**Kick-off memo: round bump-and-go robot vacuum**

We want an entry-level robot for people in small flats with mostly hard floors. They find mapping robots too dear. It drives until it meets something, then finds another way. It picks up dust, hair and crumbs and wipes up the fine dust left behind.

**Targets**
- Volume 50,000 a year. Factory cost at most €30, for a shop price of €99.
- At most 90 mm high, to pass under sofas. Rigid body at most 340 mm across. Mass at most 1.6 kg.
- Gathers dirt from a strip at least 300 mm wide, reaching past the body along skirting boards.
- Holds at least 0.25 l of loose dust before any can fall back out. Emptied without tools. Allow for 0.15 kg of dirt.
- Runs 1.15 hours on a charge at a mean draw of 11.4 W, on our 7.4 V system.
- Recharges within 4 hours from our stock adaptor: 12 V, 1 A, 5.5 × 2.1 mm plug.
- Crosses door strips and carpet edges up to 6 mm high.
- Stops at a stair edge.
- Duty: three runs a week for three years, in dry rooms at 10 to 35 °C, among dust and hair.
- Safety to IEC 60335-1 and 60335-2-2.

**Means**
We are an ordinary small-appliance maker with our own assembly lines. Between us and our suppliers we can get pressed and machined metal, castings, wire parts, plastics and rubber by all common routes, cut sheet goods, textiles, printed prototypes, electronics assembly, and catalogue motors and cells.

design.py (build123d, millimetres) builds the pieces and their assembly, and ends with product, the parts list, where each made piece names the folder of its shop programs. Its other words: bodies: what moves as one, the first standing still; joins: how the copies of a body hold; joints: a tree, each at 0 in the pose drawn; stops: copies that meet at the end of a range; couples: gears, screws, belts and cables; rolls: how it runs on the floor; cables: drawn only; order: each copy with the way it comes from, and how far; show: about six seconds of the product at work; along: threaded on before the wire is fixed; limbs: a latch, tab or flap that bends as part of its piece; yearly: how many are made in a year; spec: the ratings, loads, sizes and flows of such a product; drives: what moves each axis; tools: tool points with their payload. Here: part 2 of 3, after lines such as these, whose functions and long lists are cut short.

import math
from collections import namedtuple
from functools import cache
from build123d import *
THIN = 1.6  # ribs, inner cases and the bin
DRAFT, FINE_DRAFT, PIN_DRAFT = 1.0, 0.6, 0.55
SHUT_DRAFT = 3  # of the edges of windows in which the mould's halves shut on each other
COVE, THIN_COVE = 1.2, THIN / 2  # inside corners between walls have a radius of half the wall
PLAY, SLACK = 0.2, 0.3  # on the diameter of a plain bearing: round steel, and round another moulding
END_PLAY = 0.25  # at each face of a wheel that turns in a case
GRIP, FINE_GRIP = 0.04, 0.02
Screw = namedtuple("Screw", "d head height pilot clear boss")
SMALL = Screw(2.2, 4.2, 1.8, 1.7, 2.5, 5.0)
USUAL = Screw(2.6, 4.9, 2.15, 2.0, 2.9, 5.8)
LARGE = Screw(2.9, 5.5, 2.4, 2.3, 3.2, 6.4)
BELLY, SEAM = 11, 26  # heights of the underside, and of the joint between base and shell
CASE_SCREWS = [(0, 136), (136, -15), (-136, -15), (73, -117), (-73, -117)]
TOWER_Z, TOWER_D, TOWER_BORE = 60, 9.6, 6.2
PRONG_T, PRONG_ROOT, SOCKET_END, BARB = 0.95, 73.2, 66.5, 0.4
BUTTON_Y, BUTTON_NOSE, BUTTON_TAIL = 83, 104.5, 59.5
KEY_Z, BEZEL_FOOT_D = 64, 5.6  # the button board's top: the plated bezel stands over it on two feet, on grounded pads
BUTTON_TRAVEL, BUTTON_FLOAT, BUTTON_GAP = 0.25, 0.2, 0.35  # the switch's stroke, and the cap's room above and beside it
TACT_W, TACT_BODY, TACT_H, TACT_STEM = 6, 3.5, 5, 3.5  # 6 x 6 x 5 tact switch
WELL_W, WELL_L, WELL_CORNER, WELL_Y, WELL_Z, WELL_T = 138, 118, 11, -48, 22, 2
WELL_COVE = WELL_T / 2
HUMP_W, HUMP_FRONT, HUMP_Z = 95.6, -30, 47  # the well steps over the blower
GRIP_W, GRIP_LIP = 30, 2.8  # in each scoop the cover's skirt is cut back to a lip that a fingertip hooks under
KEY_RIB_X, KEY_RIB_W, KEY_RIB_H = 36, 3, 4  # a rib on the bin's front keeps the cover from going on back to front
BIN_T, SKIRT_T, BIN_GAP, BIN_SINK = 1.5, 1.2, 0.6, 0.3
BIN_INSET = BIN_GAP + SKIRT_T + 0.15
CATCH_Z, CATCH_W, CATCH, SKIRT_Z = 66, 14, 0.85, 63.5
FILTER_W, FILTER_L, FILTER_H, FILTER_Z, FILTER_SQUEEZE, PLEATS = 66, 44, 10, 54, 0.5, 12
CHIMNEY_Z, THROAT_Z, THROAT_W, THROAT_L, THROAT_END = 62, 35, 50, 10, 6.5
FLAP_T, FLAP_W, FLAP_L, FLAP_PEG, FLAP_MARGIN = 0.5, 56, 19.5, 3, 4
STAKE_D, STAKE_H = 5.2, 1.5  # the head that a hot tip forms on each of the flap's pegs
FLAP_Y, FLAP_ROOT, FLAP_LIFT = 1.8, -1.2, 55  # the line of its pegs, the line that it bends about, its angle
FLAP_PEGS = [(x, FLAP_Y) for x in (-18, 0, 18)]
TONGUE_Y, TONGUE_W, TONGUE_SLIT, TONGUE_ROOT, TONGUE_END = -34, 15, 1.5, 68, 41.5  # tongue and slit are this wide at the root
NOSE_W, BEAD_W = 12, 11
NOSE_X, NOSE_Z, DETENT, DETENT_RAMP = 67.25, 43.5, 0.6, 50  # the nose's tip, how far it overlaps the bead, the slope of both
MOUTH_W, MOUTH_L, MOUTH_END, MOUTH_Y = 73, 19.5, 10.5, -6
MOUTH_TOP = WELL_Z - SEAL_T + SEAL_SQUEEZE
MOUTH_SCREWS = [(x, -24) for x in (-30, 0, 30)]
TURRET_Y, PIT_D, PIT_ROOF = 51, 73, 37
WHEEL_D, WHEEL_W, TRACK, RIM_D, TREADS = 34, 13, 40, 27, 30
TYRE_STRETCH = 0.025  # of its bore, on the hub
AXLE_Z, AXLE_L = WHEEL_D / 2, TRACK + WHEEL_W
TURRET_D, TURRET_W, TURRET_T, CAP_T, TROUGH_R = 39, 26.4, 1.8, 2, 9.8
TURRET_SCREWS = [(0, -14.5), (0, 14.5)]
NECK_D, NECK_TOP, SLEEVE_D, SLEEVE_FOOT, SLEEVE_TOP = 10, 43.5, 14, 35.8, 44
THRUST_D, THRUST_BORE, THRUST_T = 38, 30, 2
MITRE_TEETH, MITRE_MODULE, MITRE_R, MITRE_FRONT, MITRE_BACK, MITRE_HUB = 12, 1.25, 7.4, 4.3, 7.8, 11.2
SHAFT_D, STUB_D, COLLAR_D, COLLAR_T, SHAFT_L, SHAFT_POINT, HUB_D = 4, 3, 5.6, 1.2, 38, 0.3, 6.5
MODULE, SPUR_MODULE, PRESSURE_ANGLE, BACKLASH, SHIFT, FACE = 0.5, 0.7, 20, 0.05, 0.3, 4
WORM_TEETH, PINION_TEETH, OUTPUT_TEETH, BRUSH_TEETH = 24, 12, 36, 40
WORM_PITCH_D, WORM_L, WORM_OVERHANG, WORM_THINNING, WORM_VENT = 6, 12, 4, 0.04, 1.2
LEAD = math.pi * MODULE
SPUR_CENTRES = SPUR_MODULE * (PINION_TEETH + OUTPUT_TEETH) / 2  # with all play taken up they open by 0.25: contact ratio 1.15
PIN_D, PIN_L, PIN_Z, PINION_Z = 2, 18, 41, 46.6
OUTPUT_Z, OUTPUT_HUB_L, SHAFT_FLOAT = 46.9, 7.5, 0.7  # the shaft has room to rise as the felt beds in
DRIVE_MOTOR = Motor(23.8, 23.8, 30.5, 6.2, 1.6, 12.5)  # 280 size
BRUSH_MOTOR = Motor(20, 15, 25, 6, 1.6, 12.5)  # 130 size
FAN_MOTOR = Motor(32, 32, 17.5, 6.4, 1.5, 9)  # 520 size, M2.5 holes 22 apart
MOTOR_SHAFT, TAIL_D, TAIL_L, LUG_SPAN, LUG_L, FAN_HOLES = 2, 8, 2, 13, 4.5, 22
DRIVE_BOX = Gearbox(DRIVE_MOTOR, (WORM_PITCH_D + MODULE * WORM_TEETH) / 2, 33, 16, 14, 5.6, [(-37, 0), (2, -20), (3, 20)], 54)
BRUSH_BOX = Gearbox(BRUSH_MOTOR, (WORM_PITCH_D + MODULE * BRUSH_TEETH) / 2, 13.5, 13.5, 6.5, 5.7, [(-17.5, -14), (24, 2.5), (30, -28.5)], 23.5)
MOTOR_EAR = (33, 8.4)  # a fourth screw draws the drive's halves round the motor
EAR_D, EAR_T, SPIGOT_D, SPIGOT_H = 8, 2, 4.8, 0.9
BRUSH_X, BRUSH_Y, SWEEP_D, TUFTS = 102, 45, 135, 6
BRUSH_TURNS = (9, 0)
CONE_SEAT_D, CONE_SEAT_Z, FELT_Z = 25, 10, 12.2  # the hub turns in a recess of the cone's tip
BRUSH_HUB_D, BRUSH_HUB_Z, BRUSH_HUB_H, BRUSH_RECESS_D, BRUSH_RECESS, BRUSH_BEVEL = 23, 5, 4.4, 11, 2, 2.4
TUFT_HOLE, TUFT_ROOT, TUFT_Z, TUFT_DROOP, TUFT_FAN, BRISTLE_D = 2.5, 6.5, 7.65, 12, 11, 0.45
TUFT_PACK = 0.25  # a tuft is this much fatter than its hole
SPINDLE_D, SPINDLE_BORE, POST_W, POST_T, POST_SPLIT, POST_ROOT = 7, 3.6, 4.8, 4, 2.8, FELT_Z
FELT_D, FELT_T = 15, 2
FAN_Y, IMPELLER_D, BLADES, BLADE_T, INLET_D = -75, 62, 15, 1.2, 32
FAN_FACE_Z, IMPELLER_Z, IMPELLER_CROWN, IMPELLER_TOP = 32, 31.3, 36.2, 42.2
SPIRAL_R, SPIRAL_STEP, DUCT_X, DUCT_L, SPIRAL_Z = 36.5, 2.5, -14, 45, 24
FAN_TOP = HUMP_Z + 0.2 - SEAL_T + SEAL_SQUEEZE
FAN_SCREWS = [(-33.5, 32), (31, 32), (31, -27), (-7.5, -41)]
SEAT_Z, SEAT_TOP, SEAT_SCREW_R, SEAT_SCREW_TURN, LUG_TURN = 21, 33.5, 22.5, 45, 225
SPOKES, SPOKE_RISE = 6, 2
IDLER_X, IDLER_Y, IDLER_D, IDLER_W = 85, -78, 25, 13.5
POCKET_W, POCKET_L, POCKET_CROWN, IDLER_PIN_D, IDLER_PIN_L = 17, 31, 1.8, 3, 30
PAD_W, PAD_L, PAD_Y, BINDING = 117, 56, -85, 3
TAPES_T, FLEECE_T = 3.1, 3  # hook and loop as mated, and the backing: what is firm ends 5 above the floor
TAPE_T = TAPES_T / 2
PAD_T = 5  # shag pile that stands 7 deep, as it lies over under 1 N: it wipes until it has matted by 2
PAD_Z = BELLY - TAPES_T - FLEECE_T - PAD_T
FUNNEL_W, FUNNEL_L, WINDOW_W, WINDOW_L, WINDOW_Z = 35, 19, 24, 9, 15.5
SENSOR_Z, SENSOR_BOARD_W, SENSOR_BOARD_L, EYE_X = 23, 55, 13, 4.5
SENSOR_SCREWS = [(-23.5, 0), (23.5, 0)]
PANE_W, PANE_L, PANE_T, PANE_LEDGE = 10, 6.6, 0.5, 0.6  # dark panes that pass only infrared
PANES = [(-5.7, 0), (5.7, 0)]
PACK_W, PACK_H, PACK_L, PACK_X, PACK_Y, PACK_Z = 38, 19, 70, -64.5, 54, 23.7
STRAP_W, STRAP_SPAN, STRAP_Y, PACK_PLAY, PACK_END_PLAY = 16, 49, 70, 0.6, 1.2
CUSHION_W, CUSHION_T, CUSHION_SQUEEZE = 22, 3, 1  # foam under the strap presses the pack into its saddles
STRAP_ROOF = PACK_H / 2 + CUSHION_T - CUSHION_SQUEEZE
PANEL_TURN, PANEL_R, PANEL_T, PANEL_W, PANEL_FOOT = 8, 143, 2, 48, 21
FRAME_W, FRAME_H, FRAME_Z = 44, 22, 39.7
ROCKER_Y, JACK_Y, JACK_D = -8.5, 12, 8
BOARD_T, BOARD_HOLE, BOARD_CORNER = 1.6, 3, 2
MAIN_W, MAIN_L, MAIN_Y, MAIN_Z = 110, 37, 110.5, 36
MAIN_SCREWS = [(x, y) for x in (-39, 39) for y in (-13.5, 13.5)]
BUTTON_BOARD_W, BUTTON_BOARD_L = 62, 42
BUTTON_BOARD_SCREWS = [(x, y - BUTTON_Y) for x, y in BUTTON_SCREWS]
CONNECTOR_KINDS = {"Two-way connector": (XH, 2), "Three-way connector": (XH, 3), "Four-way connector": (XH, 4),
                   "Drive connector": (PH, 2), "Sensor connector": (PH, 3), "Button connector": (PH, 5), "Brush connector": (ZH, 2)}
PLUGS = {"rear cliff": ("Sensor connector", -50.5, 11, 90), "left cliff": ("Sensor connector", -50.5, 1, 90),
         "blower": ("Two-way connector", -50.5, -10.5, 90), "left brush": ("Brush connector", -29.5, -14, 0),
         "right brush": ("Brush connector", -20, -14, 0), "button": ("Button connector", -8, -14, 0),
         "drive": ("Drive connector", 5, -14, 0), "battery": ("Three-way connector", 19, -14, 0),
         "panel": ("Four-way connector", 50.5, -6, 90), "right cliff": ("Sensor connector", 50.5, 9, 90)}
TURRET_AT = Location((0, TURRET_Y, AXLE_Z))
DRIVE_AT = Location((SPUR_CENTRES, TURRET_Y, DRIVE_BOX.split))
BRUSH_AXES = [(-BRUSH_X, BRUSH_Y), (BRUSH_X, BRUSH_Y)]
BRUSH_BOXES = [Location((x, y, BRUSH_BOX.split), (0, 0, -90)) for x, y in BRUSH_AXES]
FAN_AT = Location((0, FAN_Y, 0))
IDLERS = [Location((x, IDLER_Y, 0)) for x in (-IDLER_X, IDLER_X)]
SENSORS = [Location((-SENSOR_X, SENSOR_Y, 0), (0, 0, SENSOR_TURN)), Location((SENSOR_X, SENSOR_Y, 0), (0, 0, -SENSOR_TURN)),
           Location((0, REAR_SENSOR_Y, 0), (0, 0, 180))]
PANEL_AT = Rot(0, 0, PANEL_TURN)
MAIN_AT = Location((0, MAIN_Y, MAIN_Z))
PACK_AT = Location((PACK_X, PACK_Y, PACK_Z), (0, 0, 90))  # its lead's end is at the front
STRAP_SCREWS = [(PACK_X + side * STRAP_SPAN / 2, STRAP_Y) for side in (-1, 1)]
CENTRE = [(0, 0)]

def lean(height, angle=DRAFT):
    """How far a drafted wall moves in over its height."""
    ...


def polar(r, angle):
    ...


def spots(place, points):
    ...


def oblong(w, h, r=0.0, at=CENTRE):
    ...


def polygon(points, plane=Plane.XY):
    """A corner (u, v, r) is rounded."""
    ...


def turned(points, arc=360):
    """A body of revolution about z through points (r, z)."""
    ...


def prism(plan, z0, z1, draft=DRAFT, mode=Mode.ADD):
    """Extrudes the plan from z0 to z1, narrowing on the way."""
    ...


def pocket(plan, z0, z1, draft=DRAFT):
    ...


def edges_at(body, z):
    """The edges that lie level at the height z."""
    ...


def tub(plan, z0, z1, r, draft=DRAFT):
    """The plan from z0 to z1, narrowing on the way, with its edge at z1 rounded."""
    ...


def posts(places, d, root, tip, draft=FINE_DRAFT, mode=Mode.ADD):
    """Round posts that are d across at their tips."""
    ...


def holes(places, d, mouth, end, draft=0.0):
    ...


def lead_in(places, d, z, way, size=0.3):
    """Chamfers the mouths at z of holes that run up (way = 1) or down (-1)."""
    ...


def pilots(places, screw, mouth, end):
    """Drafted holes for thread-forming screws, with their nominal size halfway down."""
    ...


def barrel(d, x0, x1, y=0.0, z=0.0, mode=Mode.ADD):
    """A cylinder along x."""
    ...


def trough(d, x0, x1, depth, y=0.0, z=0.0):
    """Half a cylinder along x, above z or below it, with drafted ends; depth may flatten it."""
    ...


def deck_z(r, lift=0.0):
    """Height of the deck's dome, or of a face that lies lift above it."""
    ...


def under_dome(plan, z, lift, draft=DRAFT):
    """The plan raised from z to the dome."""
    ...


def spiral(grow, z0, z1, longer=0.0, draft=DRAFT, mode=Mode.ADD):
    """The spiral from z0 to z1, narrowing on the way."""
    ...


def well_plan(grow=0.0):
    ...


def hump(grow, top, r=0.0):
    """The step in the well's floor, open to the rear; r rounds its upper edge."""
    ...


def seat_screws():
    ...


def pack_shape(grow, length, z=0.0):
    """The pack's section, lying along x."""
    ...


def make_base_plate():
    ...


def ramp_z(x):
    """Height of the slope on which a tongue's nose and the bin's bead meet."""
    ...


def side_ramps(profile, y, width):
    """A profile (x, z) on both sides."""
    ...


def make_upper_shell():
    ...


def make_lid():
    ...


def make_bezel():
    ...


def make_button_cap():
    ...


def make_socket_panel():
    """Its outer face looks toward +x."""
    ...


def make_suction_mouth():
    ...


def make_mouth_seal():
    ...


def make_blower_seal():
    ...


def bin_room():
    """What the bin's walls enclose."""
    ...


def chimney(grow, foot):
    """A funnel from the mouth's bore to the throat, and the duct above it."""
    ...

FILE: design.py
@cache
def bin_body():
    step, side = HUMP_Z + 0.2, WELL_W / 2 - BIN_INSET
    with BuildPart() as box:
        prism(well_plan(-BIN_INSET), CATCH_Z, WELL_Z)
        add(under_dome(well_plan(-BIN_INSET), CATCH_Z, -BIN_SINK - BIN_T, FINE_DRAFT))
        add(hump(BIN_GAP, step), mode=Mode.SUBTRACT)
        fillet(edges_at(box, WELL_Z), WELL_COVE)  # clears the well's rounded corners
        add(bin_room(), mode=Mode.SUBTRACT)
        # Ramps that the cover's skirt snaps over; a squeeze on the bin's sides frees it.
        side_ramps([(side - 0.5, CATCH_Z), (side + CATCH, CATCH_Z), (side + CATCH, CATCH_Z + 0.6), (side - 0.5, CATCH_Z + 3.5)], WELL_Y, CATCH_W)
        # Beads that the well's tongues click over.
        back, tip = side - 0.9, NOSE_X + DETENT
        side_ramps([(back, ramp_z(back)), (tip, ramp_z(tip)), (tip, ramp_z(tip) - 0.5), (back, ramp_z(tip) - 3.5)], TONGUE_Y, BEAD_W)
        prism(oblong(KEY_RIB_W, 2 * SKIRT_T, at=[(KEY_RIB_X, WELL_Y + WELL_L / 2 - BIN_INSET)]), CATCH_Z, CATCH_Z + KEY_RIB_H)
        # The inlet's chimney, and the posts that carry its flap.
        add(chimney(BIN_T + 0.1, WELL_Z + BIN_T / 2))
        posts(FLAP_PEGS, FLAP_PEG + 0.8, WELL_Z + BIN_T, CHIMNEY_Z)
        for x, y in FLAP_PEGS:
            prism(oblong(BIN_T - 0.3, y - MOUTH_Y, at=[(x, (y + MOUTH_Y) / 2)]), CHIMNEY_Z, WELL_Z + BIN_T, -FINE_DRAFT)
        add(chimney(0, WELL_Z), mode=Mode.SUBTRACT)
        # The filter's seat over the outlet.
        seat = [(0, FAN_Y)]
        prism(oblong(FILTER_W + 3, FILTER_L + 3, 3.5, seat), step + BIN_T, FILTER_Z + 3)
        pocket(oblong(FILTER_W - FILTER_SQUEEZE, FILTER_L - FILTER_SQUEEZE, 2, seat), FILTER_Z + 3, FILTER_Z, 0)
        pocket(oblong(FILTER_W + 0.5, FILTER_L + 0.5, 2.5, seat), FILTER_Z + 3, FILTER_Z + 2.2, 32)
        pocket(oblong(FILTER_W - 3, FILTER_L - 3, 1, seat), FILTER_Z, step + BIN_T)
        holes(seat, INLET_D, step, step + BIN_T)
    return box.part


def bin_blank():
    """As it is moulded, with plain pegs."""
    with BuildPart() as box:
        add(bin_body())
        posts(FLAP_PEGS, FLAP_PEG, CHIMNEY_Z, CHIMNEY_Z + FLAP_T + STAKE_H * (STAKE_D / FLAP_PEG) ** 2, 0)
    return box.part


@cache
def make_bin():
    """With its pegs staked over the flap."""
    neck = CHIMNEY_Z + FLAP_T
    with BuildPart() as box:
        add(bin_body())
        posts(FLAP_PEGS, FLAP_PEG, CHIMNEY_Z, neck, 0)
        posts(FLAP_PEGS, STAKE_D, neck, neck + STAKE_H, 0)
    return box.part


def cover_room():
    return under_dome(well_plan(-BIN_GAP - SKIRT_T), SKIRT_Z, -BIN_SINK - BIN_T, FINE_DRAFT)


def skirt_notches():
    """The two finger grips, and the slot for the bin's key rib."""
    with BuildPart() as notches:
        for s in (-1, 1):
            y = WELL_Y + s * (WELL_L / 2 - BIN_GAP - SKIRT_T / 2)
            prism(oblong(GRIP_W, 4, at=[(0, y)]), SKIRT_Z - 1, deck_z(y, -BIN_SINK) - GRIP_LIP, 3)
        prism(oblong(KEY_RIB_W + 1.6, 4, at=[(KEY_RIB_X, WELL_Y + WELL_L / 2 - BIN_INSET)]), SKIRT_Z - 1, CATCH_Z + KEY_RIB_H + 0.5, 3)
    return notches.part


@cache
def make_bin_cover():
    with BuildPart() as cover:
        add(under_dome(well_plan(-BIN_GAP), SKIRT_Z, -BIN_SINK, FINE_DRAFT))
        fillet(cover.faces().filter_by(GeomType.SPHERE).edges(), 1.2)
        add(cover_room(), mode=Mode.SUBTRACT)
        with Locations(*[(s * (WELL_W / 2 - BIN_GAP), WELL_Y, CATCH_Z + 1.45) for s in (-1, 1)]):
            Box(4, CATCH_W + 0.6, 3, mode=Mode.SUBTRACT)
        add(skirt_notches(), mode=Mode.SUBTRACT)
    return cover.part


@cache
def make_inlet_flap():
    with BuildPart() as flap:
        prism(oblong(FLAP_W, FLAP_L, 3, [(0, FLAP_Y + FLAP_MARGIN - FLAP_L / 2)]), 0, FLAP_T, 0)
        holes(FLAP_PEGS, FLAP_PEG + 0.1, 0, FLAP_T)
    return flap.part


@cache
def make_filter():
    pitch = (FILTER_W - 3) / PLEATS
    with BuildPart() as cartridge:
        prism(oblong(FILTER_W, FILTER_L, 2), 0, FILTER_H, 0)
        pocket(oblong(FILTER_W - 3, FILTER_L - 3), 0, FILTER_H, 0)
        folds = [((k / 2 - PLEATS / 2) * pitch, 1 + (FILTER_H - 3) * (k % 2)) for k in range(2 * PLEATS + 1)]
        extrude(polygon(folds + [(x, z + 1) for x, z in folds[::-1]], Plane.XZ), FILTER_L / 2 - 1, both=True)
    return cartridge.part


@cache
def make_blower_seat():
    """The cup that the blower's motor hangs in."""
    r, top = FAN_MOTOR.d / 2 + 0.15, SEAT_TOP
    foot = r + lean(FAN_FACE_Z - SEAT_Z)
    with BuildPart() as seat:
        add(turned([(0, SEAT_Z), (foot + THIN, SEAT_Z), (r + THIN, top, 1.8), (0, top)]))
        for k in range(3):
            prism(oblong(16, EAR_D, 3.8, [(SEAT_SCREW_R - 4, 0)]).rotate(Axis.Z, SEAT_SCREW_TURN + 120 * k), SEAT_Z, SEAT_Z + THIN, 0)
        add(turned([(0, SEAT_Z), (foot, SEAT_Z), (r, FAN_FACE_Z, THIN_COVE), (0, FAN_FACE_Z)]), mode=Mode.SUBTRACT)
        holes(CENTRE, FAN_MOTOR.nose_d + 0.1, FAN_FACE_Z, top)
        holes([polar(FAN_HOLES / 2, LUG_TURN + a) for a in (0, 180)], 2.7, FAN_FACE_Z, top)
        holes(seat_screws(), USUAL.clear, SEAT_Z, SEAT_Z + THIN)
    return seat.part


@cache
def make_impeller():
    """Turns anticlockwise, seen from above; its blades curve back."""
    r, t, eye = IMPELLER_D / 2, 1.3, INLET_D / 2 + 1
    under = [(0, IMPELLER_CROWN), (eye, IMPELLER_CROWN, t / 2), (eye + 5, IMPELLER_Z)]
    with BuildPart() as wheel:
        add(turned([(0, IMPELLER_Z), (r + t, IMPELLER_Z), (r + t, IMPELLER_Z + t), (eye + 5.5, IMPELLER_Z + t, 2),
                    (eye + 0.5, IMPELLER_CROWN + t, 2), (0, IMPELLER_CROWN + t)]))
        with BuildSketch(mode=Mode.PRIVATE) as blade:
            SlotArc(Edge.make_three_point_arc(polar(eye + 1, 0), polar((eye + r) / 2, -17), polar(r - 0.8, -29)), BLADE_T + 0.2)
        with PolarLocations(0, BLADES):
            add(prism(blade.sketch, IMPELLER_Z + t / 2, IMPELLER_TOP, DRAFT, Mode.PRIVATE))
        fillet(wheel.edges(Select.NEW), BLADE_T / 2)
        posts(CENTRE, IMPELLER_D, IMPELLER_Z, IMPELLER_TOP, 0, Mode.INTERSECT)
        add(turned(under + [(0, IMPELLER_Z)]), mode=Mode.SUBTRACT)
        posts(CENTRE, HUB_D - 1, IMPELLER_CROWN + t, IMPELLER_TOP)
        posts(CENTRE, HUB_D - 1, IMPELLER_CROWN, FAN_FACE_Z + 2.2)
        hub_roots = edges_at(wheel, IMPELLER_CROWN) + edges_at(wheel, IMPELLER_CROWN + t)
        fillet(hub_roots.sort_by_distance((0, 0, IMPELLER_CROWN))[:2], BLADE_T / 2)
        holes(CENTRE, MOTOR_SHAFT - FINE_GRIP, FAN_FACE_Z, FAN_FACE_Z + FAN_MOTOR.shaft_l)
        lead_in(CENTRE, MOTOR_SHAFT - FINE_GRIP, FAN_FACE_Z + 2.2, 1)
    return wheel.part


@cache
def make_blower_cover():
    with BuildPart() as cover:
        ceiling, crest = FAN_TOP - THIN + 0.3, FAN_TOP + SPOKE_RISE
        spiral(1.1 + THIN, SPIRAL_Z, FAN_TOP, draft=SHUT_DRAFT)
        fillet(edges_at(cover, FAN_TOP).sort_by(Axis.Y)[1:], THIN_COVE + THIN)  # all but the outlet's edge
        posts(FAN_SCREWS, EAR_D + 1.5, SPIRAL_Z, SPIRAL_Z + EAR_T, 0)
        with BuildPart(mode=Mode.SUBTRACT) as volute:
            spiral(1.1, SPIRAL_Z, ceiling, longer=3, draft=SHUT_DRAFT)
            fillet(edges_at(volute, ceiling), THIN_COVE)
        holes(FAN_SCREWS, USUAL.clear, SPIRAL_Z, SPIRAL_Z + EAR_T)
        # Inlet grille: a ring on spokes that are deep enough to bear a finger.
        holes(CENTRE, INLET_D, FAN_TOP, ceiling)
        add(turned([(INLET_D / 4 + 0.4, ceiling), (INLET_D / 4 + 1.6, ceiling), (INLET_D / 4 + 1.6, FAN_TOP), (INLET_D / 4 + 0.4, FAN_TOP)]))
        with BuildSketch(mode=Mode.PRIVATE) as spokes:
            Circle(2.2)
            with PolarLocations(INLET_D / 4 + 0.6, SPOKES):
                Rectangle(INLET_D / 2 + 1.2, THIN)
        prism(spokes.sketch, ceiling, crest)
    return cover.part


# ================================================================ Gears

def involute(angle):
    return math.tan(angle) - angle


def half_tooth(r, teeth, module, shift=0.0):
    """Half the angle, in degrees, that an involute tooth takes at the radius r."""
    pressure = math.radians(PRESSURE_ANGLE)
    pitch_r = module * teeth / 2
    thick = module * (math.pi / 2 + 2 * shift * math.tan(pressure)) - BACKLASH * module / MODULE
    return math.degrees(thick / 2 / pitch_r + involute(pressure) - involute(math.acos(min(pitch_r * math.cos(pressure) / r, 1))))


def toothed(teeth, flank, turn=0.0):
    """A gear's outline; flank gives radius and half angle at a tooth's root, middle and tip."""
    with BuildSketch() as plan:
        with BuildLine():
            for k in range(teeth):
                at = turn + 360 * k / teeth
                rising, falling = ([polar(r, at + s * a) for r, a in flank] for s in (-1, 1))
                ThreePointArc(*rising)
                Line(rising[2], falling[2])
                ThreePointArc(*falling[::-1])
                Line(falling[0], polar(flank[0][0], at + 360 / teeth - flank[0][1]))
        make_face()
    return plan.sketch


def spur(teeth, module=MODULE, shift=0.0, turn=0.0):
    radii = [module * (teeth / 2 + shift + k) for k in (-1.25, 0, 1)]
    return toothed(teeth, [(r, half_tooth(r, teeth, module, shift)) for r in radii], turn)


def web(pitch_d, hub, low, high):
    """Thins a wheel to a web between its hub and its rim."""
    rim, deep = pitch_d / 2 - 2, (high - low - THIN) / 2
    for face, way in ((low, 1), (high, -1)):
        add(turned([(hub / 2, face), (rim, face), (rim - 0.1, face + way * deep), (hub / 2 + 0.1, face + way * deep)]), mode=Mode.SUBTRACT)


@cache
def make_worm():
    """One right-hand start, along z. The wheel meets it at z = 0, where its groove faces +x; the motor lies toward -z."""
    pitch_r = WORM_PITCH_D / 2
    tip, root = pitch_r + MODULE, pitch_r - 1.25 * MODULE
    gap = lambda r: (LEAD / 2 + WORM_THINNING) / 2 + (r - pitch_r) * math.tan(math.radians(PRESSURE_ANGLE))
    with BuildPart() as worm:
        posts(CENTRE, 2 * tip, WORM_OVERHANG - WORM_L, WORM_OVERHANG, 0)
        chamfer(worm.edges().filter_by(GeomType.CIRCLE), tip - root + 0.1)  # so that the thread has no feather edges
        with BuildLine(mode=Mode.PRIVATE) as path:
            Helix(LEAD, LEAD, pitch_r)
        section = polygon([(root, -gap(root)), (tip + 0.1, -gap(tip + 0.1)), (tip + 0.1, gap(tip + 0.1)), (root, gap(root))], Plane.XZ)
        groove = sweep(section, path.line, is_frenet=True, mode=Mode.PRIVATE)
        for k in range(math.floor((WORM_OVERHANG - WORM_L) / LEAD) - 1, math.ceil(WORM_OVERHANG / LEAD) + 1):
            add(groove.moved(Pos(0, 0, k * LEAD)), mode=Mode.SUBTRACT)
        holes(CENTRE, MOTOR_SHAFT - FINE_GRIP, WORM_OVERHANG - WORM_L, 0)  # the shaft's tip stops on the step
        holes(CENTRE, WORM_VENT, 0, WORM_OVERHANG, FINE_DRAFT)
        lead_in(CENTRE, MOTOR_SHAFT - FINE_GRIP, WORM_OVERHANG - WORM_L, 1)
    return worm.part


@cache
def make_worm_wheel():
    """The drive's worm wheel with its pinion; z = 0 is the worm's height."""
    foot = PINION_Z - DRIVE_BOX.split
    with BuildPart() as wheel:
        prism(spur(WORM_TEETH, shift=SHIFT / 3), FACE / 2, -FACE / 2, FINE_DRAFT)  # the shift makes up for the draft
        posts(CENTRE, SPUR_MODULE * (PINION_TEETH + 2 + 2 * SHIFT) + 0.1, -FACE / 2, foot + FACE + 1)
        prism(spur(PINION_TEETH, SPUR_MODULE, SHIFT, 180 / PINION_TEETH), foot, foot + FACE + 1, 0)
        add(turned([(2.2, FACE / 2), (3.7, FACE / 2), (3.45, -FACE / 2), (2.35, -FACE / 2)]), mode=Mode.SUBTRACT)  # cores out the hub
        holes(CENTRE, PIN_D + PLAY, foot, FACE / 2)
        lead_in(CENTRE, PIN_D + PLAY, foot, 1)
        lead_in(CENTRE, PIN_D + PLAY, FACE / 2, -1)
    return wheel.part


@cache
def make_output_gear():
    with BuildPart() as gear:
        prism(spur(OUTPUT_TEETH, SPUR_MODULE, -SHIFT), 0, FACE, 0)
        web(SPUR_MODULE * (OUTPUT_TEETH - 2), HUB_D + 1, 0, FACE)
        posts(CENTRE, HUB_D, FACE, OUTPUT_HUB_L)
        holes(CENTRE, STUB_D - GRIP, 0, OUTPUT_HUB_L)
        lead_in(CENTRE, STUB_D - GRIP, 0, 1, 0.2)
    return gear.part


@cache
def make_mitre_gear():
    """Straight bevel teeth, whose cones meet at the origin; the hub points to +z."""
    cone = MITRE_MODULE * MITRE_TEETH / 2 * math.sqrt(2)
    flank = []
    for k in (-1.25, 0, 1):
        height = k * MITRE_MODULE
        flank.append((math.tan(math.pi / 4 + math.atan(height / cone)),
                      half_tooth(cone + height, MITRE_TEETH * math.sqrt(2), MITRE_MODULE) * math.sqrt(2)))
    with BuildPart() as gear:
        loft([toothed(MITRE_TEETH, [(r * z, a) for r, a in flank]).moved(Pos(0, 0, z)) for z in (MITRE_FRONT, MITRE_BACK)], ruled=True)
        posts(CENTRE, 2 * MITRE_R, MITRE_BACK + 1, MITRE_FRONT - 1, 0, Mode.INTERSECT)
        posts(CENTRE, HUB_D + 1, MITRE_BACK, MITRE_HUB)
        holes(CENTRE, SHAFT_D - GRIP, MITRE_FRONT, MITRE_HUB)
        lead_in(CENTRE, SHAFT_D - GRIP, MITRE_FRONT, 1)
        lead_in(CENTRE, SHAFT_D - GRIP, MITRE_HUB, -1)
    return gear.part


@cache
def make_brush_wheel():
    """Worm wheel, hollow spindle and split post in one; heights are above the floor."""
    low, high = BRUSH_BOX.split - FACE / 2, BRUSH_BOX.split + FACE / 2
    shoulder, catch = BRUSH_HUB_Z + BRUSH_HUB_H, BRUSH_HUB_Z + BRUSH_RECESS
    with BuildPart() as wheel:
        prism(spur(BRUSH_TEETH), low, high, 0)
        web(MODULE * BRUSH_TEETH, SPINDLE_D + 2, low, high)
        posts(CENTRE, SPINDLE_D - 2 * lean(low - shoulder, FINE_DRAFT), low, shoulder)
        x = POST_W / 2
        post = [(x, shoulder), (x, catch), (x + BARB, catch - BARB), (x + BARB, catch - 0.7), (x - 0.3, BRUSH_HUB_Z)]
        extrude(polygon(post + [(-u, z) for u, z in post[::-1]], Plane.XZ), POST_T / 2, both=True)
        pocket(oblong(POST_SPLIT, SPINDLE_D + 1), BRUSH_HUB_Z, POST_ROOT, FINE_DRAFT)
        pocket(oblong(2, SPINDLE_D, at=[(s * (x + 1), 0) for s in (-1, 1)]), shoulder, POST_ROOT, 0)  # flats: the prongs bend over their whole length
        holes(CENTRE, SPINDLE_BORE - 2 * lean(high - POST_ROOT, FINE_DRAFT), high, POST_ROOT + 1.5, FINE_DRAFT)
    return wheel.part


# ================================================================ Gearboxes

def gear_bay(box, grow=0.0):
    """Plan of the room that the gears run in."""
    left, right = -box.tail - grow, box.motor.shaft_l + grow
    low, high = -max(box.offset + WORM_PITCH_D, box.side) - grow, box.side + grow
    return oblong(right - left, high - low, 4 + grow, [((left + right) / 2, (low + high) / 2)])


def motor_bay(box, way, grow=0.0):
    """Half the room of the motor's can, or the wall round it. Two ribs keep the can's end off the rounded corner."""
    m = box.motor
    depth, tail = way * (m.flats / 2 + grow + (m.flats == m.d)), m.shaft_l + m.length
    with BuildPart() as bay:
        add(trough(m.d + 2 * grow, m.shaft_l - 0.2 - grow, tail + THIN_COVE + grow, depth, -box.offset))
        front, *_, rear = bay.faces().sort_by(Axis.X)
        fillet(rear.edges() + ([] if grow else front.edges()) - edges_at(bay, 0), THIN_COVE + grow)
        if not grow:
            pocket(oblong(2, 1.2, at=[(tail + 1.2, s * (TAIL_D / 2 + 1) - box.offset) for s in (-1, 1)]), 0, depth, -FINE_DRAFT)
    return bay.part


def motor_notches(box):
    """Seats for the motor's nose and tail, and the slit whose edges key its lugs against turning."""
    m = box.motor
    tail = m.shaft_l + m.length
    with BuildPart() as notches:
        barrel(m.nose_d + 0.1, m.shaft_l - 3, m.shaft_l + 1, -box.offset)
        barrel(TAIL_D + 0.1, tail - 1, tail + 3, -box.offset)
        prism(oblong(4, LUG_SPAN + 2.2, at=[(tail + 1, -box.offset)]), -0.4, 0.4, 0)
    return notches.part


def gearbox_half(box, way, ears):
    """A case (way = -1) or a cover (1): gear bay, motor cradle and ears."""
    depth = way * (box.above if way > 0 else box.below)
    add(tub(gear_bay(box), 0, depth, THIN_COVE + THIN))
    add(motor_bay(box, way, THIN))
    with BuildSketch() as lugs:
        for x, y in ears:
            inward = (x + 5, y) if x < -box.tail else (x, y - math.copysign(5, y + box.offset))
            SlotCenterPoint(((x + inward[0]) / 2, (y + inward[1]) / 2), (x, y), EAR_D)
    prism(lugs.sketch, 0, way * EAR_T, 0)
    add(tub(gear_bay(box, -THIN), 0, depth - way * THIN, THIN_COVE), mode=Mode.SUBTRACT)
    add(motor_bay(box, way), mode=Mode.SUBTRACT)
    add(motor_notches(box), mode=Mode.SUBTRACT)
    if way > 0:
        posts(ears, SPIGOT_D, 0, -SPIGOT_H)
        holes(ears, USUAL.clear, EAR_T, -SPIGOT_H)
    else:
        holes(box.ears, SPIGOT_D + PLAY, 0, -EAR_T)

@cache
def make_drive_case():
    floor, foot, thrust = THIN - DRIVE_BOX.below, PIN_Z - DRIVE_BOX.split, PINION_Z - DRIVE_BOX.split - END_PLAY
    with BuildPart() as case:
        posts([MOTOR_EAR], USUAL.boss, 0, -10)
        gearbox_half(DRIVE_BOX, -1, DRIVE_BOX.ears + [MOTOR_EAR])
        pilots([MOTOR_EAR], USUAL, 0, -8.8)
        holes([MOTOR_EAR], SPIGOT_D + PLAY, 0, -SPIGOT_H - 0.1)
        # A cup fits over the base's sleeve, and carries the shaft's bearing right under the output gear.
        shaft, cup, seat = [(-SPUR_CENTRES, 0)], SLEEVE_TOP + 0.2 - DRIVE_BOX.split, OUTPUT_Z - 0.2 - DRIVE_BOX.split
        posts(shaft, SLEEVE_D + 0.25 + 2 * THIN, floor, cup + THIN)
        posts(shaft, SHAFT_D + 2 * THIN, cup + THIN, seat)
        holes(shaft, SLEEVE_D + 0.25, -DRIVE_BOX.below, cup, FINE_DRAFT)
        holes(shaft, SHAFT_D + PLAY, cup, seat)
        lead_in(shaft, SLEEVE_D + 0.35, -DRIVE_BOX.below, 1)
        lead_in(shaft, SHAFT_D + PLAY, cup, 1)
        posts(CENTRE, HUB_D - 1, floor, thrust)
        holes(CENTRE, PIN_D + 0.1, 0, foot)  # the pin is shut in between two blind holes
        lead_in(CENTRE, PIN_D + 0.1, thrust, -1)
    return case.part


@cache
def make_drive_cover():
    roof, shaft = DRIVE_BOX.above - THIN, [(-SPUR_CENTRES, 0)]
    bearing = OUTPUT_Z + OUTPUT_HUB_L + SHAFT_FLOAT - DRIVE_BOX.split
    with BuildPart() as cover:
        gearbox_half(DRIVE_BOX, 1, DRIVE_BOX.ears + [MOTOR_EAR])
        posts(CENTRE + shaft, HUB_D, DRIVE_BOX.above, DRIVE_BOX.above + 1.7)
        posts(CENTRE, HUB_D - 1, roof, FACE / 2 + END_PLAY)
        posts(shaft, HUB_D, roof, bearing)
        holes(CENTRE, PIN_D + 0.1, 0, PIN_Z + PIN_L - DRIVE_BOX.split + 2 * END_PLAY)
        holes(shaft, STUB_D + PLAY, bearing, AXLE_Z + MITRE_FRONT + SHAFT_L + SHAFT_FLOAT - DRIVE_BOX.split)
        lead_in(CENTRE, PIN_D + 0.1, FACE / 2 + END_PLAY, 1)
        lead_in(shaft, STUB_D + PLAY, bearing, 1)
    return cover.part


@cache
def make_brush_case():
    foot, top = FELT_Z + 0.8 * FELT_T - BRUSH_BOX.split, -FACE / 2 - END_PLAY
    with BuildPart() as case:
        gearbox_half(BRUSH_BOX, -1, BRUSH_BOX.ears)
        posts(CENTRE, SPINDLE_D + 2 * THIN, -BRUSH_BOX.below, foot)
        posts(CENTRE, SPINDLE_D + 2 * THIN, THIN - BRUSH_BOX.below, top)
        holes(CENTRE, SPINDLE_D + SLACK - 2 * lean(foot - top, FINE_DRAFT), top, foot, FINE_DRAFT)
        lead_in(CENTRE, SPINDLE_D + SLACK, top, -1)
    return case.part


@cache
def make_brush_cover():
    roof = BRUSH_BOX.above - THIN
    with BuildPart() as cover:
        gearbox_half(BRUSH_BOX, 1, BRUSH_BOX.ears)
        posts(CENTRE, HUB_D - 1, roof, FACE / 2 + END_PLAY)
        posts(CENTRE, SPINDLE_BORE - SLACK - 0.1, FACE / 2 + END_PLAY, -FACE / 2 - 1)  # the spindle's upper bearing
    return cover.part


@cache
def make_felt_washer():
    with BuildPart() as washer:
        posts(CENTRE, FELT_D, 0, FELT_T, 0)
        holes(CENTRE, SPINDLE_D - 0.2, 0, FELT_T)
    return washer.part


# ================================================================ Turret, wheels and brushes

def turret_plan(grow=0.0):
    with BuildSketch() as plan:
        Circle(TURRET_D / 2 + grow)
        Rectangle(TURRET_W + 2 * grow, 2 * TURRET_D, mode=Mode.INTERSECT)
    return plan.sketch


@cache
def make_turret_body():
    """z = 0 is the axle's height."""
    top, neck, boss = PIT_ROOF - THRUST_T - AXLE_Z, NECK_TOP - AXLE_Z, MITRE_HUB + COLLAR_T + 0.1
    with BuildPart() as body:
        prism(turret_plan(), 0, top)
        with BuildPart(mode=Mode.SUBTRACT) as hollow:
            prism(turret_plan(-TURRET_T), 0, top - TURRET_T)
            fillet(hollow.edges() - edges_at(hollow, 0), TURRET_T / 2)
        prism(oblong(SMALL.boss + 0.4, 6.8, 1.5, [(x, y + math.copysign(0.7, y)) for x, y in TURRET_SCREWS]), top - 1, 0, FINE_DRAFT)
        pilots(TURRET_SCREWS, SMALL, 0, top - TURRET_T)
        posts(CENTRE, NECK_D - 0.15, top, neck)
        chamfer(body.edges().sort_by(Axis.Z)[-1], 0.5)
        posts(CENTRE, HUB_D + 1, top - 1, boss)
        holes(CENTRE, SHAFT_D + PLAY, MITRE_HUB, top - THIN)
        holes(CENTRE, SHAFT_D + 1.4, neck, top - THIN, DRAFT)
        lead_in(CENTRE, SHAFT_D + PLAY, boss, 1)
        barrel(SHAFT_D + PLAY, -TURRET_W, TURRET_W, mode=Mode.SUBTRACT)
    return body.part


@cache
def make_turret_cap():
    half = TURRET_W / 2
    dowel_x = half - TURRET_T - 1.1
    dowel_y = math.sqrt((TURRET_D / 2 - TURRET_T - 1.1) ** 2 - dowel_x ** 2)
    with BuildPart() as cap:
        prism(turret_plan(), 0, -CAP_T)
        add(trough(2 * TROUGH_R, -half, half, -TROUGH_R - 1))
        with BuildPart(mode=Mode.SUBTRACT) as hollow:
            add(trough(2 * (TROUGH_R - TURRET_T), TURRET_T - half, half - TURRET_T, -TROUGH_R))
            fillet(hollow.edges() - edges_at(hollow, 0), TURRET_T / 2)
        barrel(SHAFT_D + PLAY, -TURRET_W, TURRET_W, mode=Mode.SUBTRACT)
        posts([(sx * dowel_x, sy * dowel_y) for sx in (-1, 1) for sy in (-1, 1)], 1.7, 0, 2, 4)
        posts(TURRET_SCREWS, SMALL.head + 2.4, -CAP_T, -CAP_T - 0.5)
        holes(TURRET_SCREWS, SMALL.head + 0.5, -CAP_T - 0.5, -CAP_T)
        holes(TURRET_SCREWS, SMALL.clear, 0, -CAP_T)
    return cap.part


def steel_pin(d, length, point=SHAFT_POINT):
    with BuildPart() as pin:
        posts(CENTRE, d, 0, length, 0)
        chamfer(pin.edges().filter_by(GeomType.CIRCLE), point)
    return pin.part


def stepped(start, steps):
    """The profile (r, z) of a shaft with pointed ends; steps gives each diameter, and the z at which it ends."""
    points = []
    for d, end in steps:
        points += [(d / 2, start), (d / 2, end)]
        start = end
    (r0, z0), (r1, z1), c = points[0], points[-1], SHAFT_POINT
    return [(0, z0), (r0 - c, z0), (r0, z0 + c), *points[1:-1], (r1, z1 - c), (r1 - c, z1), (0, z1)]


# Both are measured from where their axes cross.
WHEEL_SEAT = (TRACK - WHEEL_W) / 2
AXLE_STEPS = -AXLE_L / 2, [(STUB_D, -WHEEL_SEAT), (SHAFT_D, MITRE_FRONT - COLLAR_T), (COLLAR_D, MITRE_FRONT), (SHAFT_D, WHEEL_SEAT),
                           (STUB_D, AXLE_L / 2)]
SHAFT_STEPS = MITRE_FRONT, [(SHAFT_D, MITRE_HUB), (COLLAR_D, MITRE_HUB + COLLAR_T), (SHAFT_D, OUTPUT_Z - AXLE_Z), (STUB_D, MITRE_FRONT + SHAFT_L)]


@cache
def make_axle():
    return turned(stepped(*AXLE_STEPS))


@cache
def make_drive_shaft():
    return turned(stepped(*SHAFT_STEPS))


@cache
def make_thrust_washer():
    with BuildPart() as washer:
        posts(CENTRE, THRUST_D, 0, THRUST_T, 0)
        holes(CENTRE, THRUST_BORE, 0, THRUST_T)
    return washer.part


def both_sides(side):
    """A wheel's profile from its upper half."""
    return side + [(r, -z, *rest) for r, z, *rest in side[::-1]]


def dish_both_sides(hub_d, rim_d, width):
    """Hollows a wheel from both sides, down to a web."""
    slant = lean(width / 2)
    for s in (-1, 1):
        add(turned([(hub_d / 2, s * width / 2), (rim_d / 2, s * width / 2), (rim_d / 2 - slant, s * 0.9, 0.5),
                    (hub_d / 2 + slant, s * 0.9, 0.5)]), mode=Mode.SUBTRACT)


@cache
def make_wheel_hub():
    r, half, slant = RIM_D / 2 * (1 + TYRE_STRETCH), WHEEL_W / 2, lean(WHEEL_W / 2)
    side = [(0, half), (r - slant, half), (r, 1), (r + 0.6, 0.1)]  # the ridge keeps the tyre on
    with BuildPart() as hub:
        add(turned(both_sides(side)))
        dish_both_sides(HUB_D + 0.5, RIM_D - 2 * THIN, WHEEL_W)
        holes(CENTRE, STUB_D - GRIP, -half, half)
        for s in (-1, 1):
            lead_in(CENTRE, STUB_D - GRIP, s * half, -s, 0.2)
    return hub.part


@cache
def make_tyre():
    r, bore, half = WHEEL_D / 2, RIM_D / 2, WHEEL_W / 2
    side = [(bore + 0.7, 0.15), (bore, 1.1), (bore, half), (r - 0.4, half, 1), (r, 2)]
    with BuildPart() as tyre:
        add(turned(both_sides(side)))
        for s in (-1, 1):  # two staggered rows of notches
            with BuildSketch():
                with PolarLocations(r, TREADS, (2 + s) * 90 / TREADS):
                    Rectangle(2, 1.3)
            extrude(amount=s * half, mode=Mode.SUBTRACT)
    return tyre.part


@cache
def make_idler():
    r, half, nave = IDLER_D / 2, IDLER_W / 2, POCKET_W / 2 - 0.4
    with BuildPart() as idler:
        with BuildSketch(Plane.XZ):
            with BuildLine():
                ThreePointArc((r - 1.3, -half), (r, 0), (r - 1.3, half))
                Polyline((r - 1.3, half), (0, half), (0, -half), (r - 1.3, -half))
            make_face()
        revolve(axis=Axis.Z)
        dish_both_sides(HUB_D, IDLER_D - 5.6, IDLER_W)
        for s in (-1, 1):
            posts(CENTRE, HUB_D - 1, s * half, s * nave)
            lead_in(CENTRE, IDLER_PIN_D + PLAY, s * nave, -s)
        holes(CENTRE, IDLER_PIN_D + PLAY, -nave, nave)
    return idler.part


def tuft_place(k):
    """A tuft's root in the hub; the tuft lies along its own z."""
    return Rot(0, 0, 360 * k / TUFTS) * Pos(TUFT_ROOT, 0, TUFT_Z) * Rot(0, 90 + TUFT_DROOP, 0)


@cache
def brush_hub_blank():
    r, low, high, recess = BRUSH_HUB_D / 2, BRUSH_HUB_Z, BRUSH_HUB_Z + BRUSH_HUB_H, BRUSH_RECESS_D / 2
    with BuildPart() as hub:
        heel = r - BRUSH_BEVEL  # the bevel rides over low edges
        add(turned([(0, high), (r, high), (r - 0.1, low + BRUSH_BEVEL), (heel, low), (heel - 0.7, low), (heel - 0.9, low + 0.3),
                    (heel - 1.5, low + 0.3), (heel - 1.7, low), (recess + 1, low), (recess - 0.5, low + 1), (recess - 0.7, low + BRUSH_RECESS),
                    (0, low + BRUSH_RECESS)]))
        holes([polar(r - 3.4, 360 * (k + 0.5) / TUFTS) for k in range(TUFTS)], 3, high, low + THIN, DRAFT)
        pocket(oblong(POST_W + 0.1, POST_T + PLAY), high, low, 0)
        pocket(oblong(POST_W + 0.9, POST_T + PLAY + 0.8), high, high - 0.4, 45)
    return hub.part


@cache
def make_brush_hub():
    with BuildPart() as hub:
        add(brush_hub_blank())
        with Locations(*[tuft_place(k) for k in range(TUFTS)]):
            add(turned([(0, -0.75), (TUFT_HOLE / 2, 0), (TUFT_HOLE / 2, 7), (0, 7)]), mode=Mode.SUBTRACT)
    return hub.part


@cache
def make_tuft():
    length, bound = SWEEP_D / 2 - TUFT_ROOT, BRUSH_HUB_D / 2 - TUFT_ROOT + 1
    droop = math.radians(TUFT_DROOP)
    bent = (length * math.sin(droop) - TUFT_Z + 0.85) / math.cos(droop)
    roots = CENTRE + [polar(r, a + 60 * k) for r, a in ((0.48, 10), (0.83, 40), (0.96, 10)) for k in range(6)]
    with BuildPart() as tuft:
        posts(CENTRE, TUFT_HOLE + TUFT_PACK, 0, bound, 0)
        for x, y in roots:
            start, end = Vector(x, y, bound - 0.2), Vector(x * 0.6 - bent, y * TUFT_FAN / 2, length)
            with Locations(Plane(start, z_dir=end - start)):
                Cylinder(BRISTLE_D / 2, (end - start).length, align=(Align.CENTER, Align.CENTER, Align.MIN))
    return tuft.part


# ================================================================ Pad, sensors, battery strap and boards

def ply(thickness):
    with BuildPart() as cloth:
        prism(oblong(PAD_W - 2 * BINDING, PAD_L - 2 * BINDING, 2), 0, thickness, 0)
    return cloth.part


@cache
def make_pad():
    return ply(PAD_T)


@cache
def make_pad_fleece():
    return ply(FLEECE_T)


@cache
def make_pad_binding():
    top = PAD_T + FLEECE_T
    with BuildPart() as binding:
        prism(oblong(PAD_W, PAD_L, 2 + BINDING), top - 4, top, 0)
        fillet(binding.edges().filter_by(Plane.XY), 1.8)
        pocket(oblong(PAD_W - 2 * BINDING, PAD_L - 2 * BINDING, 2), 0, top, 0)
    return binding.part


@cache
def make_tape():
    with BuildPart() as tape:
        prism(oblong(100, 40, 2), 0, TAPE_T, 0)
    return tape.part


@cache
def make_cliff_holder():
    """Two light wells with a wall between them, under a flange; each ends in a rebate for its pane."""
    flange = SENSOR_Z - THIN
    with BuildPart() as holder:
        prism(oblong(SENSOR_BOARD_W, SENSOR_BOARD_L, 3), SENSOR_Z, flange, 0)
        prism(oblong(WINDOW_W - SLACK, WINDOW_L - SLACK, 1), flange, WINDOW_Z, FINE_DRAFT)
        pocket(oblong(PANE_W - 2 * PANE_LEDGE + 0.2, PANE_L - 2 * PANE_LEDGE + 0.2, 0.5, PANES), SENSOR_Z, WINDOW_Z, FINE_DRAFT)
        pocket(oblong(PANE_W + PLAY, PANE_L + PLAY, 0.6, PANES), WINDOW_Z, WINDOW_Z + PANE_T, 0)
        pocket(oblong(7.6, SENSOR_BOARD_L - 2.8, 1, [(s * 16.7, 0) for s in (-1, 1)]), SENSOR_Z, flange, 0)
        holes(SENSOR_SCREWS, USUAL.clear, SENSOR_Z, flange)
    return holder.part


@cache
def make_cliff_pane():
    with BuildPart() as pane:
        prism(oblong(PANE_W, PANE_L, 0.6), 0, PANE_T, 0)
    return pane.part


def strap_arch(grow=0.0):
    """The arch under the strap, or the one that lies grow outside it; its open ends lean."""
    half, top = (PACK_W + PACK_PLAY) / 2 + 0.2 + grow, STRAP_ROOF + grow
    shoulder = half - lean(top)
    with BuildPart() as arch:
        extrude(polygon([(-half, 0), (half, 0), (shoulder, top, 6 + grow), (-shoulder, top, 6 + grow)], Plane.YZ), STRAP_W, both=True)
        prism(oblong(STRAP_W, 2 * STRAP_SPAN), 0, PACK_H, SHUT_DRAFT, Mode.INTERSECT)
    return arch.part


@cache
def make_cell_strap():
    """Lies over a pack along x; z = 0 is the pack's middle."""
    with BuildPart() as strap:
        add(strap_arch(THIN + 0.2))
        prism(oblong(STRAP_W - 4, STRAP_SPAN + EAR_D, 4), 0, EAR_T)
        add(strap_arch(), mode=Mode.SUBTRACT)
        holes([(0, s * STRAP_SPAN / 2) for s in (-1, 1)], USUAL.clear, 0, EAR_T)
    return strap.part


@cache
def make_cell_cushion():
    with BuildPart() as cushion:
        prism(oblong(STRAP_W - 2, CUSHION_W, 1), 0, CUSHION_T, 0)
    return cushion.part


def bare_board(w, h, screws):
    with BuildPart() as board:
        prism(oblong(w, h, BOARD_CORNER), 0, BOARD_T, 0)
        holes(screws, BOARD_HOLE, 0, BOARD_T)
    return board.part


@cache
def make_main_board():
    return bare_board(MAIN_W, MAIN_L, MAIN_SCREWS)


@cache
def make_button_board():
    return bare_board(BUTTON_BOARD_W, BUTTON_BOARD_L, BUTTON_BOARD_SCREWS)


@cache
def make_cliff_board():
    return bare_board(SENSOR_BOARD_W, SENSOR_BOARD_L, SENSOR_SCREWS)


# ================================================================ Bought parts

def pan_screw(screw, length, point):
    r, head = screw.d / 2, screw.head / 2
    with BuildPart() as part:
        add(turned([(0, -length), (r - point[0], -length), (r, point[1] - length), (r, 0), (head, 0), (head, screw.height, 0.45 * screw.height),
                    (0, screw.height)]))
        for w, h in ((screw.d, 0.6), (0.6, screw.d)):
            pocket(oblong(w, h), screw.height, screw.height / 2, 0)
    return part.part


@cache
def make_tapping_screw(screw, length):
    return pan_screw(screw, length, (0.4 * screw.d, 0.8 * screw.d))


@cache
def make_motor_screw():
    return pan_screw(Screw(2.5, 5, 2.1, 0, 0, 0), 4, (0.3, 0.3))


@cache
def make_motor_can(m):
    """The shaft leaves the front face, at z = 0, toward +z; flats face y."""
    with BuildPart() as can:
        with BuildSketch():
            Circle(m.d / 2)
            Rectangle(m.d + 1, m.flats + (m.flats == m.d), mode=Mode.INTERSECT)
        extrude(amount=-m.length)
        fillet(can.edges().group_by(Axis.Z)[-1], 0.8)
        posts(CENTRE, m.nose_d, 0, m.nose_l, 0)
        if m is FAN_MOTOR:
            posts(CENTRE, TAIL_D, -m.length, -m.length - 0.7, 0)
            prism(oblong(LUG_L, 2, at=[(m.d / 2 + 1, s * 2.5) for s in (-1, 1)]), 1.5 - m.length, 2.1 - m.length, 0)
            holes([(s * FAN_HOLES / 2, 0) for s in (-1, 1)], 2.5, 0, -3.5)
        else:
            posts(CENTRE, TAIL_D, -m.length, -m.length - TAIL_L, 0)
            prism(oblong(2, 0.6, at=[(s * LUG_SPAN / 2, 0) for s in (-1, 1)]), -m.length, -m.length - LUG_L, 0)
        holes(CENTRE, MOTOR_SHAFT + 0.05, m.nose_l, 1 - m.length)
    return can.part


@cache
def make_motor_rotor(m):
    with BuildPart() as rotor:
        posts(CENTRE, MOTOR_SHAFT, 1.05 - m.length, m.shaft_l, 0)
        chamfer(rotor.edges().sort_by(Axis.Z)[-1], 0.2)
    return rotor.part


@cache
def make_battery_pack():
    with BuildPart() as pack:
        add(pack_shape(0, PACK_L))
        fillet(pack.edges().filter_by(Plane.YZ), 1)
    return pack.part


@cache
def make_connector(series, ways):
    """A JST socket with its keyed plug in it; the pins lie along x."""
    width, middle = (ways - 1) * series.pitch + series.ends, [(0, -0.5)]
    with BuildPart() as connector:
        prism(oblong(width, series.depth, at=middle), 0, series.socket, 0)
        pocket(oblong(1.2, 1.4, at=[(s * (width / 2 - 2.1), series.depth / 2 - 0.9) for s in (-1, 1)]), series.socket, 2.5, 0)
        prism(oblong(width - 1.7, series.depth - 1.8, at=middle), series.socket, series.height - 1, 0)
        prism(oblong(width - 0.1, series.depth - 1.6, at=middle), series.height - 1, series.height, 0)
    return connector.part


@cache
def make_tact_switch():
    with BuildPart() as switch:
        prism(oblong(TACT_W, TACT_W), 0, TACT_BODY, 0)
        holes(CENTRE, TACT_STEM + 0.1, TACT_BODY, 1.5 - BUTTON_TRAVEL)
    return switch.part


@cache
def make_tact_plunger():
    with BuildPart() as plunger:
        posts(CENTRE, TACT_STEM, 1.5, TACT_H, 0)
    return plunger.part


@cache
def make_rocker_switch():
    with BuildPart() as switch:
        prism(oblong(21, 15, 0.8), 0, 2, 0)
        prism(oblong(19, 12.7), 0, -11, 0)
        prism(oblong(0.8, 4.8, at=[(-3.5, 0), (3.5, 0)]), -11, -17, 0)
        extrude(polygon([(-8.3, 2), (8.3, 2), (8.3, 5), (0, 3.2), (-8.3, 2.6)], Plane.XZ), 5, both=True)
        for s in (-1, 1):  # barbs that spring out behind the panel
            barb = [(9.4, -PANEL_T - 0.05), (10.1, -PANEL_T - 0.05), (9.4, -8)]
            extrude(polygon([(s * x, z) for x, z in barb], Plane.XZ), 3, both=True)
    return switch.part


@cache
def make_charge_socket():
    with BuildPart() as socket:
        add(turned([(0, -9), (3.25, -9), (3.25, -8), (JACK_D / 2, -8), (JACK_D / 2, 0), (5, 0), (5, 2), (2.85, 2), (2.85, -7.5), (1, -7.5),
                    (1, 0.5), (0, 0.5)]))
        prism(oblong(0.6, 2.2, at=[(-2, 0), (2, 0)]), -9, -13, 0)
    return socket.part


@cache
def make_socket_nut():
    with BuildPart() as nut:
        with BuildSketch():
            RegularPolygon(6.5, 6, major_radius=False)
            Circle(JACK_D / 2, mode=Mode.SUBTRACT)
        extrude(amount=4)
    return nut.part


# ================================================================ Assembly

UP, DOWN = Location(), Rot(180, 0, 0)
ALONG_X = Rot(0, 90, 0)  # a piece's z along +x
BUTTON_BOARD_AT = Location((0, BUTTON_Y, KEY_Z - BOARD_T))
SENSOR_BOARD_AT = Pos(0, 0, SENSOR_Z + BOARD_T) * DOWN  # its parts look down
FAN_MOTOR_AT = FAN_AT * Location((0, 0, FAN_FACE_Z), (0, 0, LUG_TURN))
ROCKER_AT = PANEL_AT * Plane((PANEL_R, ROCKER_Y, FRAME_Z), x_dir=(0, 1, 0), z_dir=(1, 0, 0)).location
JACK_AT = PANEL_AT * Plane((PANEL_R, JACK_Y, FRAME_Z), x_dir=(0, 1, 0), z_dir=(1, 0, 0)).location
BRUSHES = [Location((x, y, 0), (0, 0, turn)) for (x, y), turn in zip(BRUSH_AXES, BRUSH_TURNS)]
STRAP_AT = Location((PACK_X, STRAP_Y, PACK_Z), (0, 0, 90))


def worm_place(box):
    return Plane((0, -box.offset, 0), x_dir=(0, 1, 0), z_dir=(-1, 0, 0)).location


def motor_place(box):
    return worm_place(box) * Pos(0, 0, -box.motor.shaft_l)


def plug_place(name):
    _, x, y, turn = PLUGS[name]
    return MAIN_AT * Location((x, y, BOARD_T), (0, 0, turn))


def connectors(kind):
    return [plug_place(name) * make_connector(*CONNECTOR_KINDS[kind]) for name in PLUGS if PLUGS[name][0] == kind]


def over(places, z, turn=UP):
    return [Pos(x, y, z) * turn for x, y in places]


if __name__ == "__main__":
    small, usual, long, large = (make_tapping_screw(*size) for size in ((SMALL, 6.5), (USUAL, 8), (USUAL, 10), (LARGE, 13)))
    wheels = [TURRET_AT * Pos(x, 0, 0) * ALONG_X for x in (-TRACK / 2, TRACK / 2)]
    idlers = [place * Pos(0, 0, IDLER_D / 2) * ALONG_X for place in IDLERS]
    fan_holes = spots(FAN_MOTOR_AT, [(s * FAN_HOLES / 2, 0) for s in (-1, 1)])
    assembly = Compound(children=[
        Location() * make_base_plate(),  # Base plate-1
        Location() * make_upper_shell(),  # Upper shell-1
        Location() * make_lid(),  # Lid-1
        Location() * make_bezel(),  # Bezel-1
        Location() * make_button_cap(),  # Button cap-1
        BUTTON_BOARD_AT * make_button_board(),  # Button board-1
        Location((0, BUTTON_Y, KEY_Z)) * make_tact_switch(),  # Tact switch-1
        Location((0, BUTTON_Y, KEY_Z)) * make_tact_plunger(),  # Tact plunger-1
        PANEL_AT * make_socket_panel(),  # Socket panel-1
        ROCKER_AT * make_rocker_switch(),  # Power switch-1
        JACK_AT * make_charge_socket(),  # Charge socket-1
        JACK_AT * Pos(0, 0, -PANEL_T - 4) * make_socket_nut(),  # Socket nut-1
        Location() * make_bin(),  # Bin-1
        Location() * make_bin_cover(),  # Bin cover-1
        Location((0, 0, CHIMNEY_Z)) * make_inlet_flap(),  # Inlet flap-1
        Location((0, FAN_Y, FILTER_Z)) * make_filter(),  # Filter-1
        Location() * make_suction_mouth(),  # Suction mouth-1
        Location((0, 0, MOUTH_TOP)) * make_mouth_seal(),  # Mouth seal-1
        FAN_AT * make_blower_seat(),  # Blower seat-1
        FAN_MOTOR_AT * make_motor_can(FAN_MOTOR),  # Blower motor-1
        FAN_MOTOR_AT * make_motor_rotor(FAN_MOTOR),  # Blower rotor-1
        FAN_AT * make_impeller(),  # Impeller-1
        FAN_AT * make_blower_cover(),  # Blower cover-1
        FAN_AT * Pos(0, 0, FAN_TOP) * make_blower_seal(),  # Blower seal-1
        TURRET_AT * make_turret_body(),  # Turret body-1
        TURRET_AT * make_turret_cap(),  # Turret cap-1
        Location((0, TURRET_Y, PIT_ROOF - THRUST_T)) * make_thrust_washer(),  # Thrust washer-1
        TURRET_AT * ALONG_X * make_axle(),  # Axle-1
        TURRET_AT * make_drive_shaft(),  # Drive shaft-1
        TURRET_AT * make_mitre_gear(),  # Mitre gear-1
        TURRET_AT * ALONG_X * Rot(0, 0, 180 / MITRE_TEETH) * make_mitre_gear(),  # Mitre gear-2
        *[place * make_wheel_hub() for place in wheels],  # Wheel hub
        *[place * make_tyre() for place in wheels],  # Tyre
        DRIVE_AT * make_drive_case(),  # Drive case-1
        DRIVE_AT * make_drive_cover(),  # Drive cover-1
        Location((0, TURRET_Y, OUTPUT_Z)) * make_output_gear(),  # Output gear-1
        DRIVE_AT * make_worm_wheel(),  # Worm wheel-1
        Location((SPUR_CENTRES, TURRET_Y, PIN_Z)) * steel_pin(PIN_D, PIN_L, 0.2),  # Gear pin-1
        DRIVE_AT * motor_place(DRIVE_BOX) * make_motor_can(DRIVE_MOTOR),  # Drive motor-1
        DRIVE_AT * motor_place(DRIVE_BOX) * make_motor_rotor(DRIVE_MOTOR),  # Drive rotor-1
        *[place * worm_place(BRUSH_BOX) * make_worm() for place in BRUSH_BOXES],  # Worm
        DRIVE_AT * worm_place(DRIVE_BOX) * make_worm(),  # Worm-3
        *[place * make_brush_case() for place in BRUSH_BOXES],  # Brush case
        *[place * make_brush_cover() for place in BRUSH_BOXES],  # Brush cover
        *[place * motor_place(BRUSH_BOX) * make_motor_can(BRUSH_MOTOR) for place in BRUSH_BOXES],  # Brush motor
        *[place * motor_place(BRUSH_BOX) * make_motor_rotor(BRUSH_MOTOR) for place in BRUSH_BOXES],  # Brush rotor
        *[place * make_brush_wheel() for place in BRUSHES],  # Brush wheel
        *[place * make_felt_washer() for place in over(BRUSH_AXES, FELT_Z)],  # Felt washer
        *[place * make_brush_hub() for place in BRUSHES],  # Brush hub
        *[place * tuft_place(k) * make_tuft() for place in BRUSHES for k in range(TUFTS)],  # Tuft
        *[place * make_idler() for place in idlers],  # Idler
        *[place * Pos(0, 0, -IDLER_PIN_L / 2) * steel_pin(IDLER_PIN_D, IDLER_PIN_L) for place in idlers],  # Idler pin
        Location((0, PAD_Y, BELLY - TAPE_T)) * make_tape(),  # Hook tape-1
        Location((0, PAD_Y, BELLY - 2 * TAPE_T)) * make_tape(),  # Loop tape-1
        Location((0, PAD_Y, PAD_Z + PAD_T)) * make_pad_fleece(),  # Pad fleece-1
        Location((0, PAD_Y, PAD_Z)) * make_pad(),  # Pad-1
        Location((0, PAD_Y, PAD_Z)) * make_pad_binding(),  # Pad binding-1
        *[place * make_cliff_holder() for place in SENSORS],  # Cliff holder
        *[place * SENSOR_BOARD_AT * make_cliff_board() for place in SENSORS],  # Cliff board
        *[place * Pos(x, y, WINDOW_Z) * make_cliff_pane() for place in SENSORS for x, y in PANES],  # Cliff pane
        PACK_AT * make_battery_pack(),  # Battery pack-1
        STRAP_AT * make_cell_strap(),  # Cell strap-1
        STRAP_AT * Pos(0, 0, STRAP_ROOF - CUSHION_T) * make_cell_cushion(),  # Cell cushion-1
        MAIN_AT * make_main_board(),  # Main board-1
        *connectors("Two-way connector"),  # Two-way connector
        *connectors("Three-way connector"),  # Three-way connector
        *connectors("Four-way connector"),  # Four-way connector
        *connectors("Drive connector"),  # Drive connector
        *connectors("Brush connector"),  # Brush connector
        *connectors("Sensor connector"),  # Sensor connector
        *connectors("Button connector"),  # Button connector
        *[place * large for place in over(CASE_SCREWS, TOWER_Z - 2, DOWN)],  # Case screw
        *[place * small for place in over(spots(TURRET_AT, TURRET_SCREWS), AXLE_Z - CAP_T, DOWN)],  # Small screw
        *[place * small for place in over(MOUTH_SCREWS, MOUTH_TOP)],  # Small screw
        *[place * usual for place in over(spots(FAN_AT, seat_screws()), SEAT_Z + THIN)],  # Short screw
        *[place * usual for place in over(spots(FAN_AT, FAN_SCREWS), SPIRAL_Z + EAR_T)],  # Short screw
        *[place * usual for place in over(STRAP_SCREWS, PACK_Z + EAR_T)],  # Short screw
        *[place * usual for place in over(spots(MAIN_AT, MAIN_SCREWS), MAIN_Z + BOARD_T)],  # Short screw
        *[place * long for place in over(spots(DRIVE_AT, DRIVE_BOX.ears + [MOTOR_EAR]), DRIVE_BOX.split + EAR_T)],  # Long screw
        *[place * long for box in BRUSH_BOXES for place in over(spots(box, BRUSH_BOX.ears), BRUSH_BOX.split + EAR_T)],  # Long screw
        *[place * long for at in SENSORS for place in over(spots(at, SENSOR_SCREWS), SENSOR_Z + BOARD_T)],  # Long screw
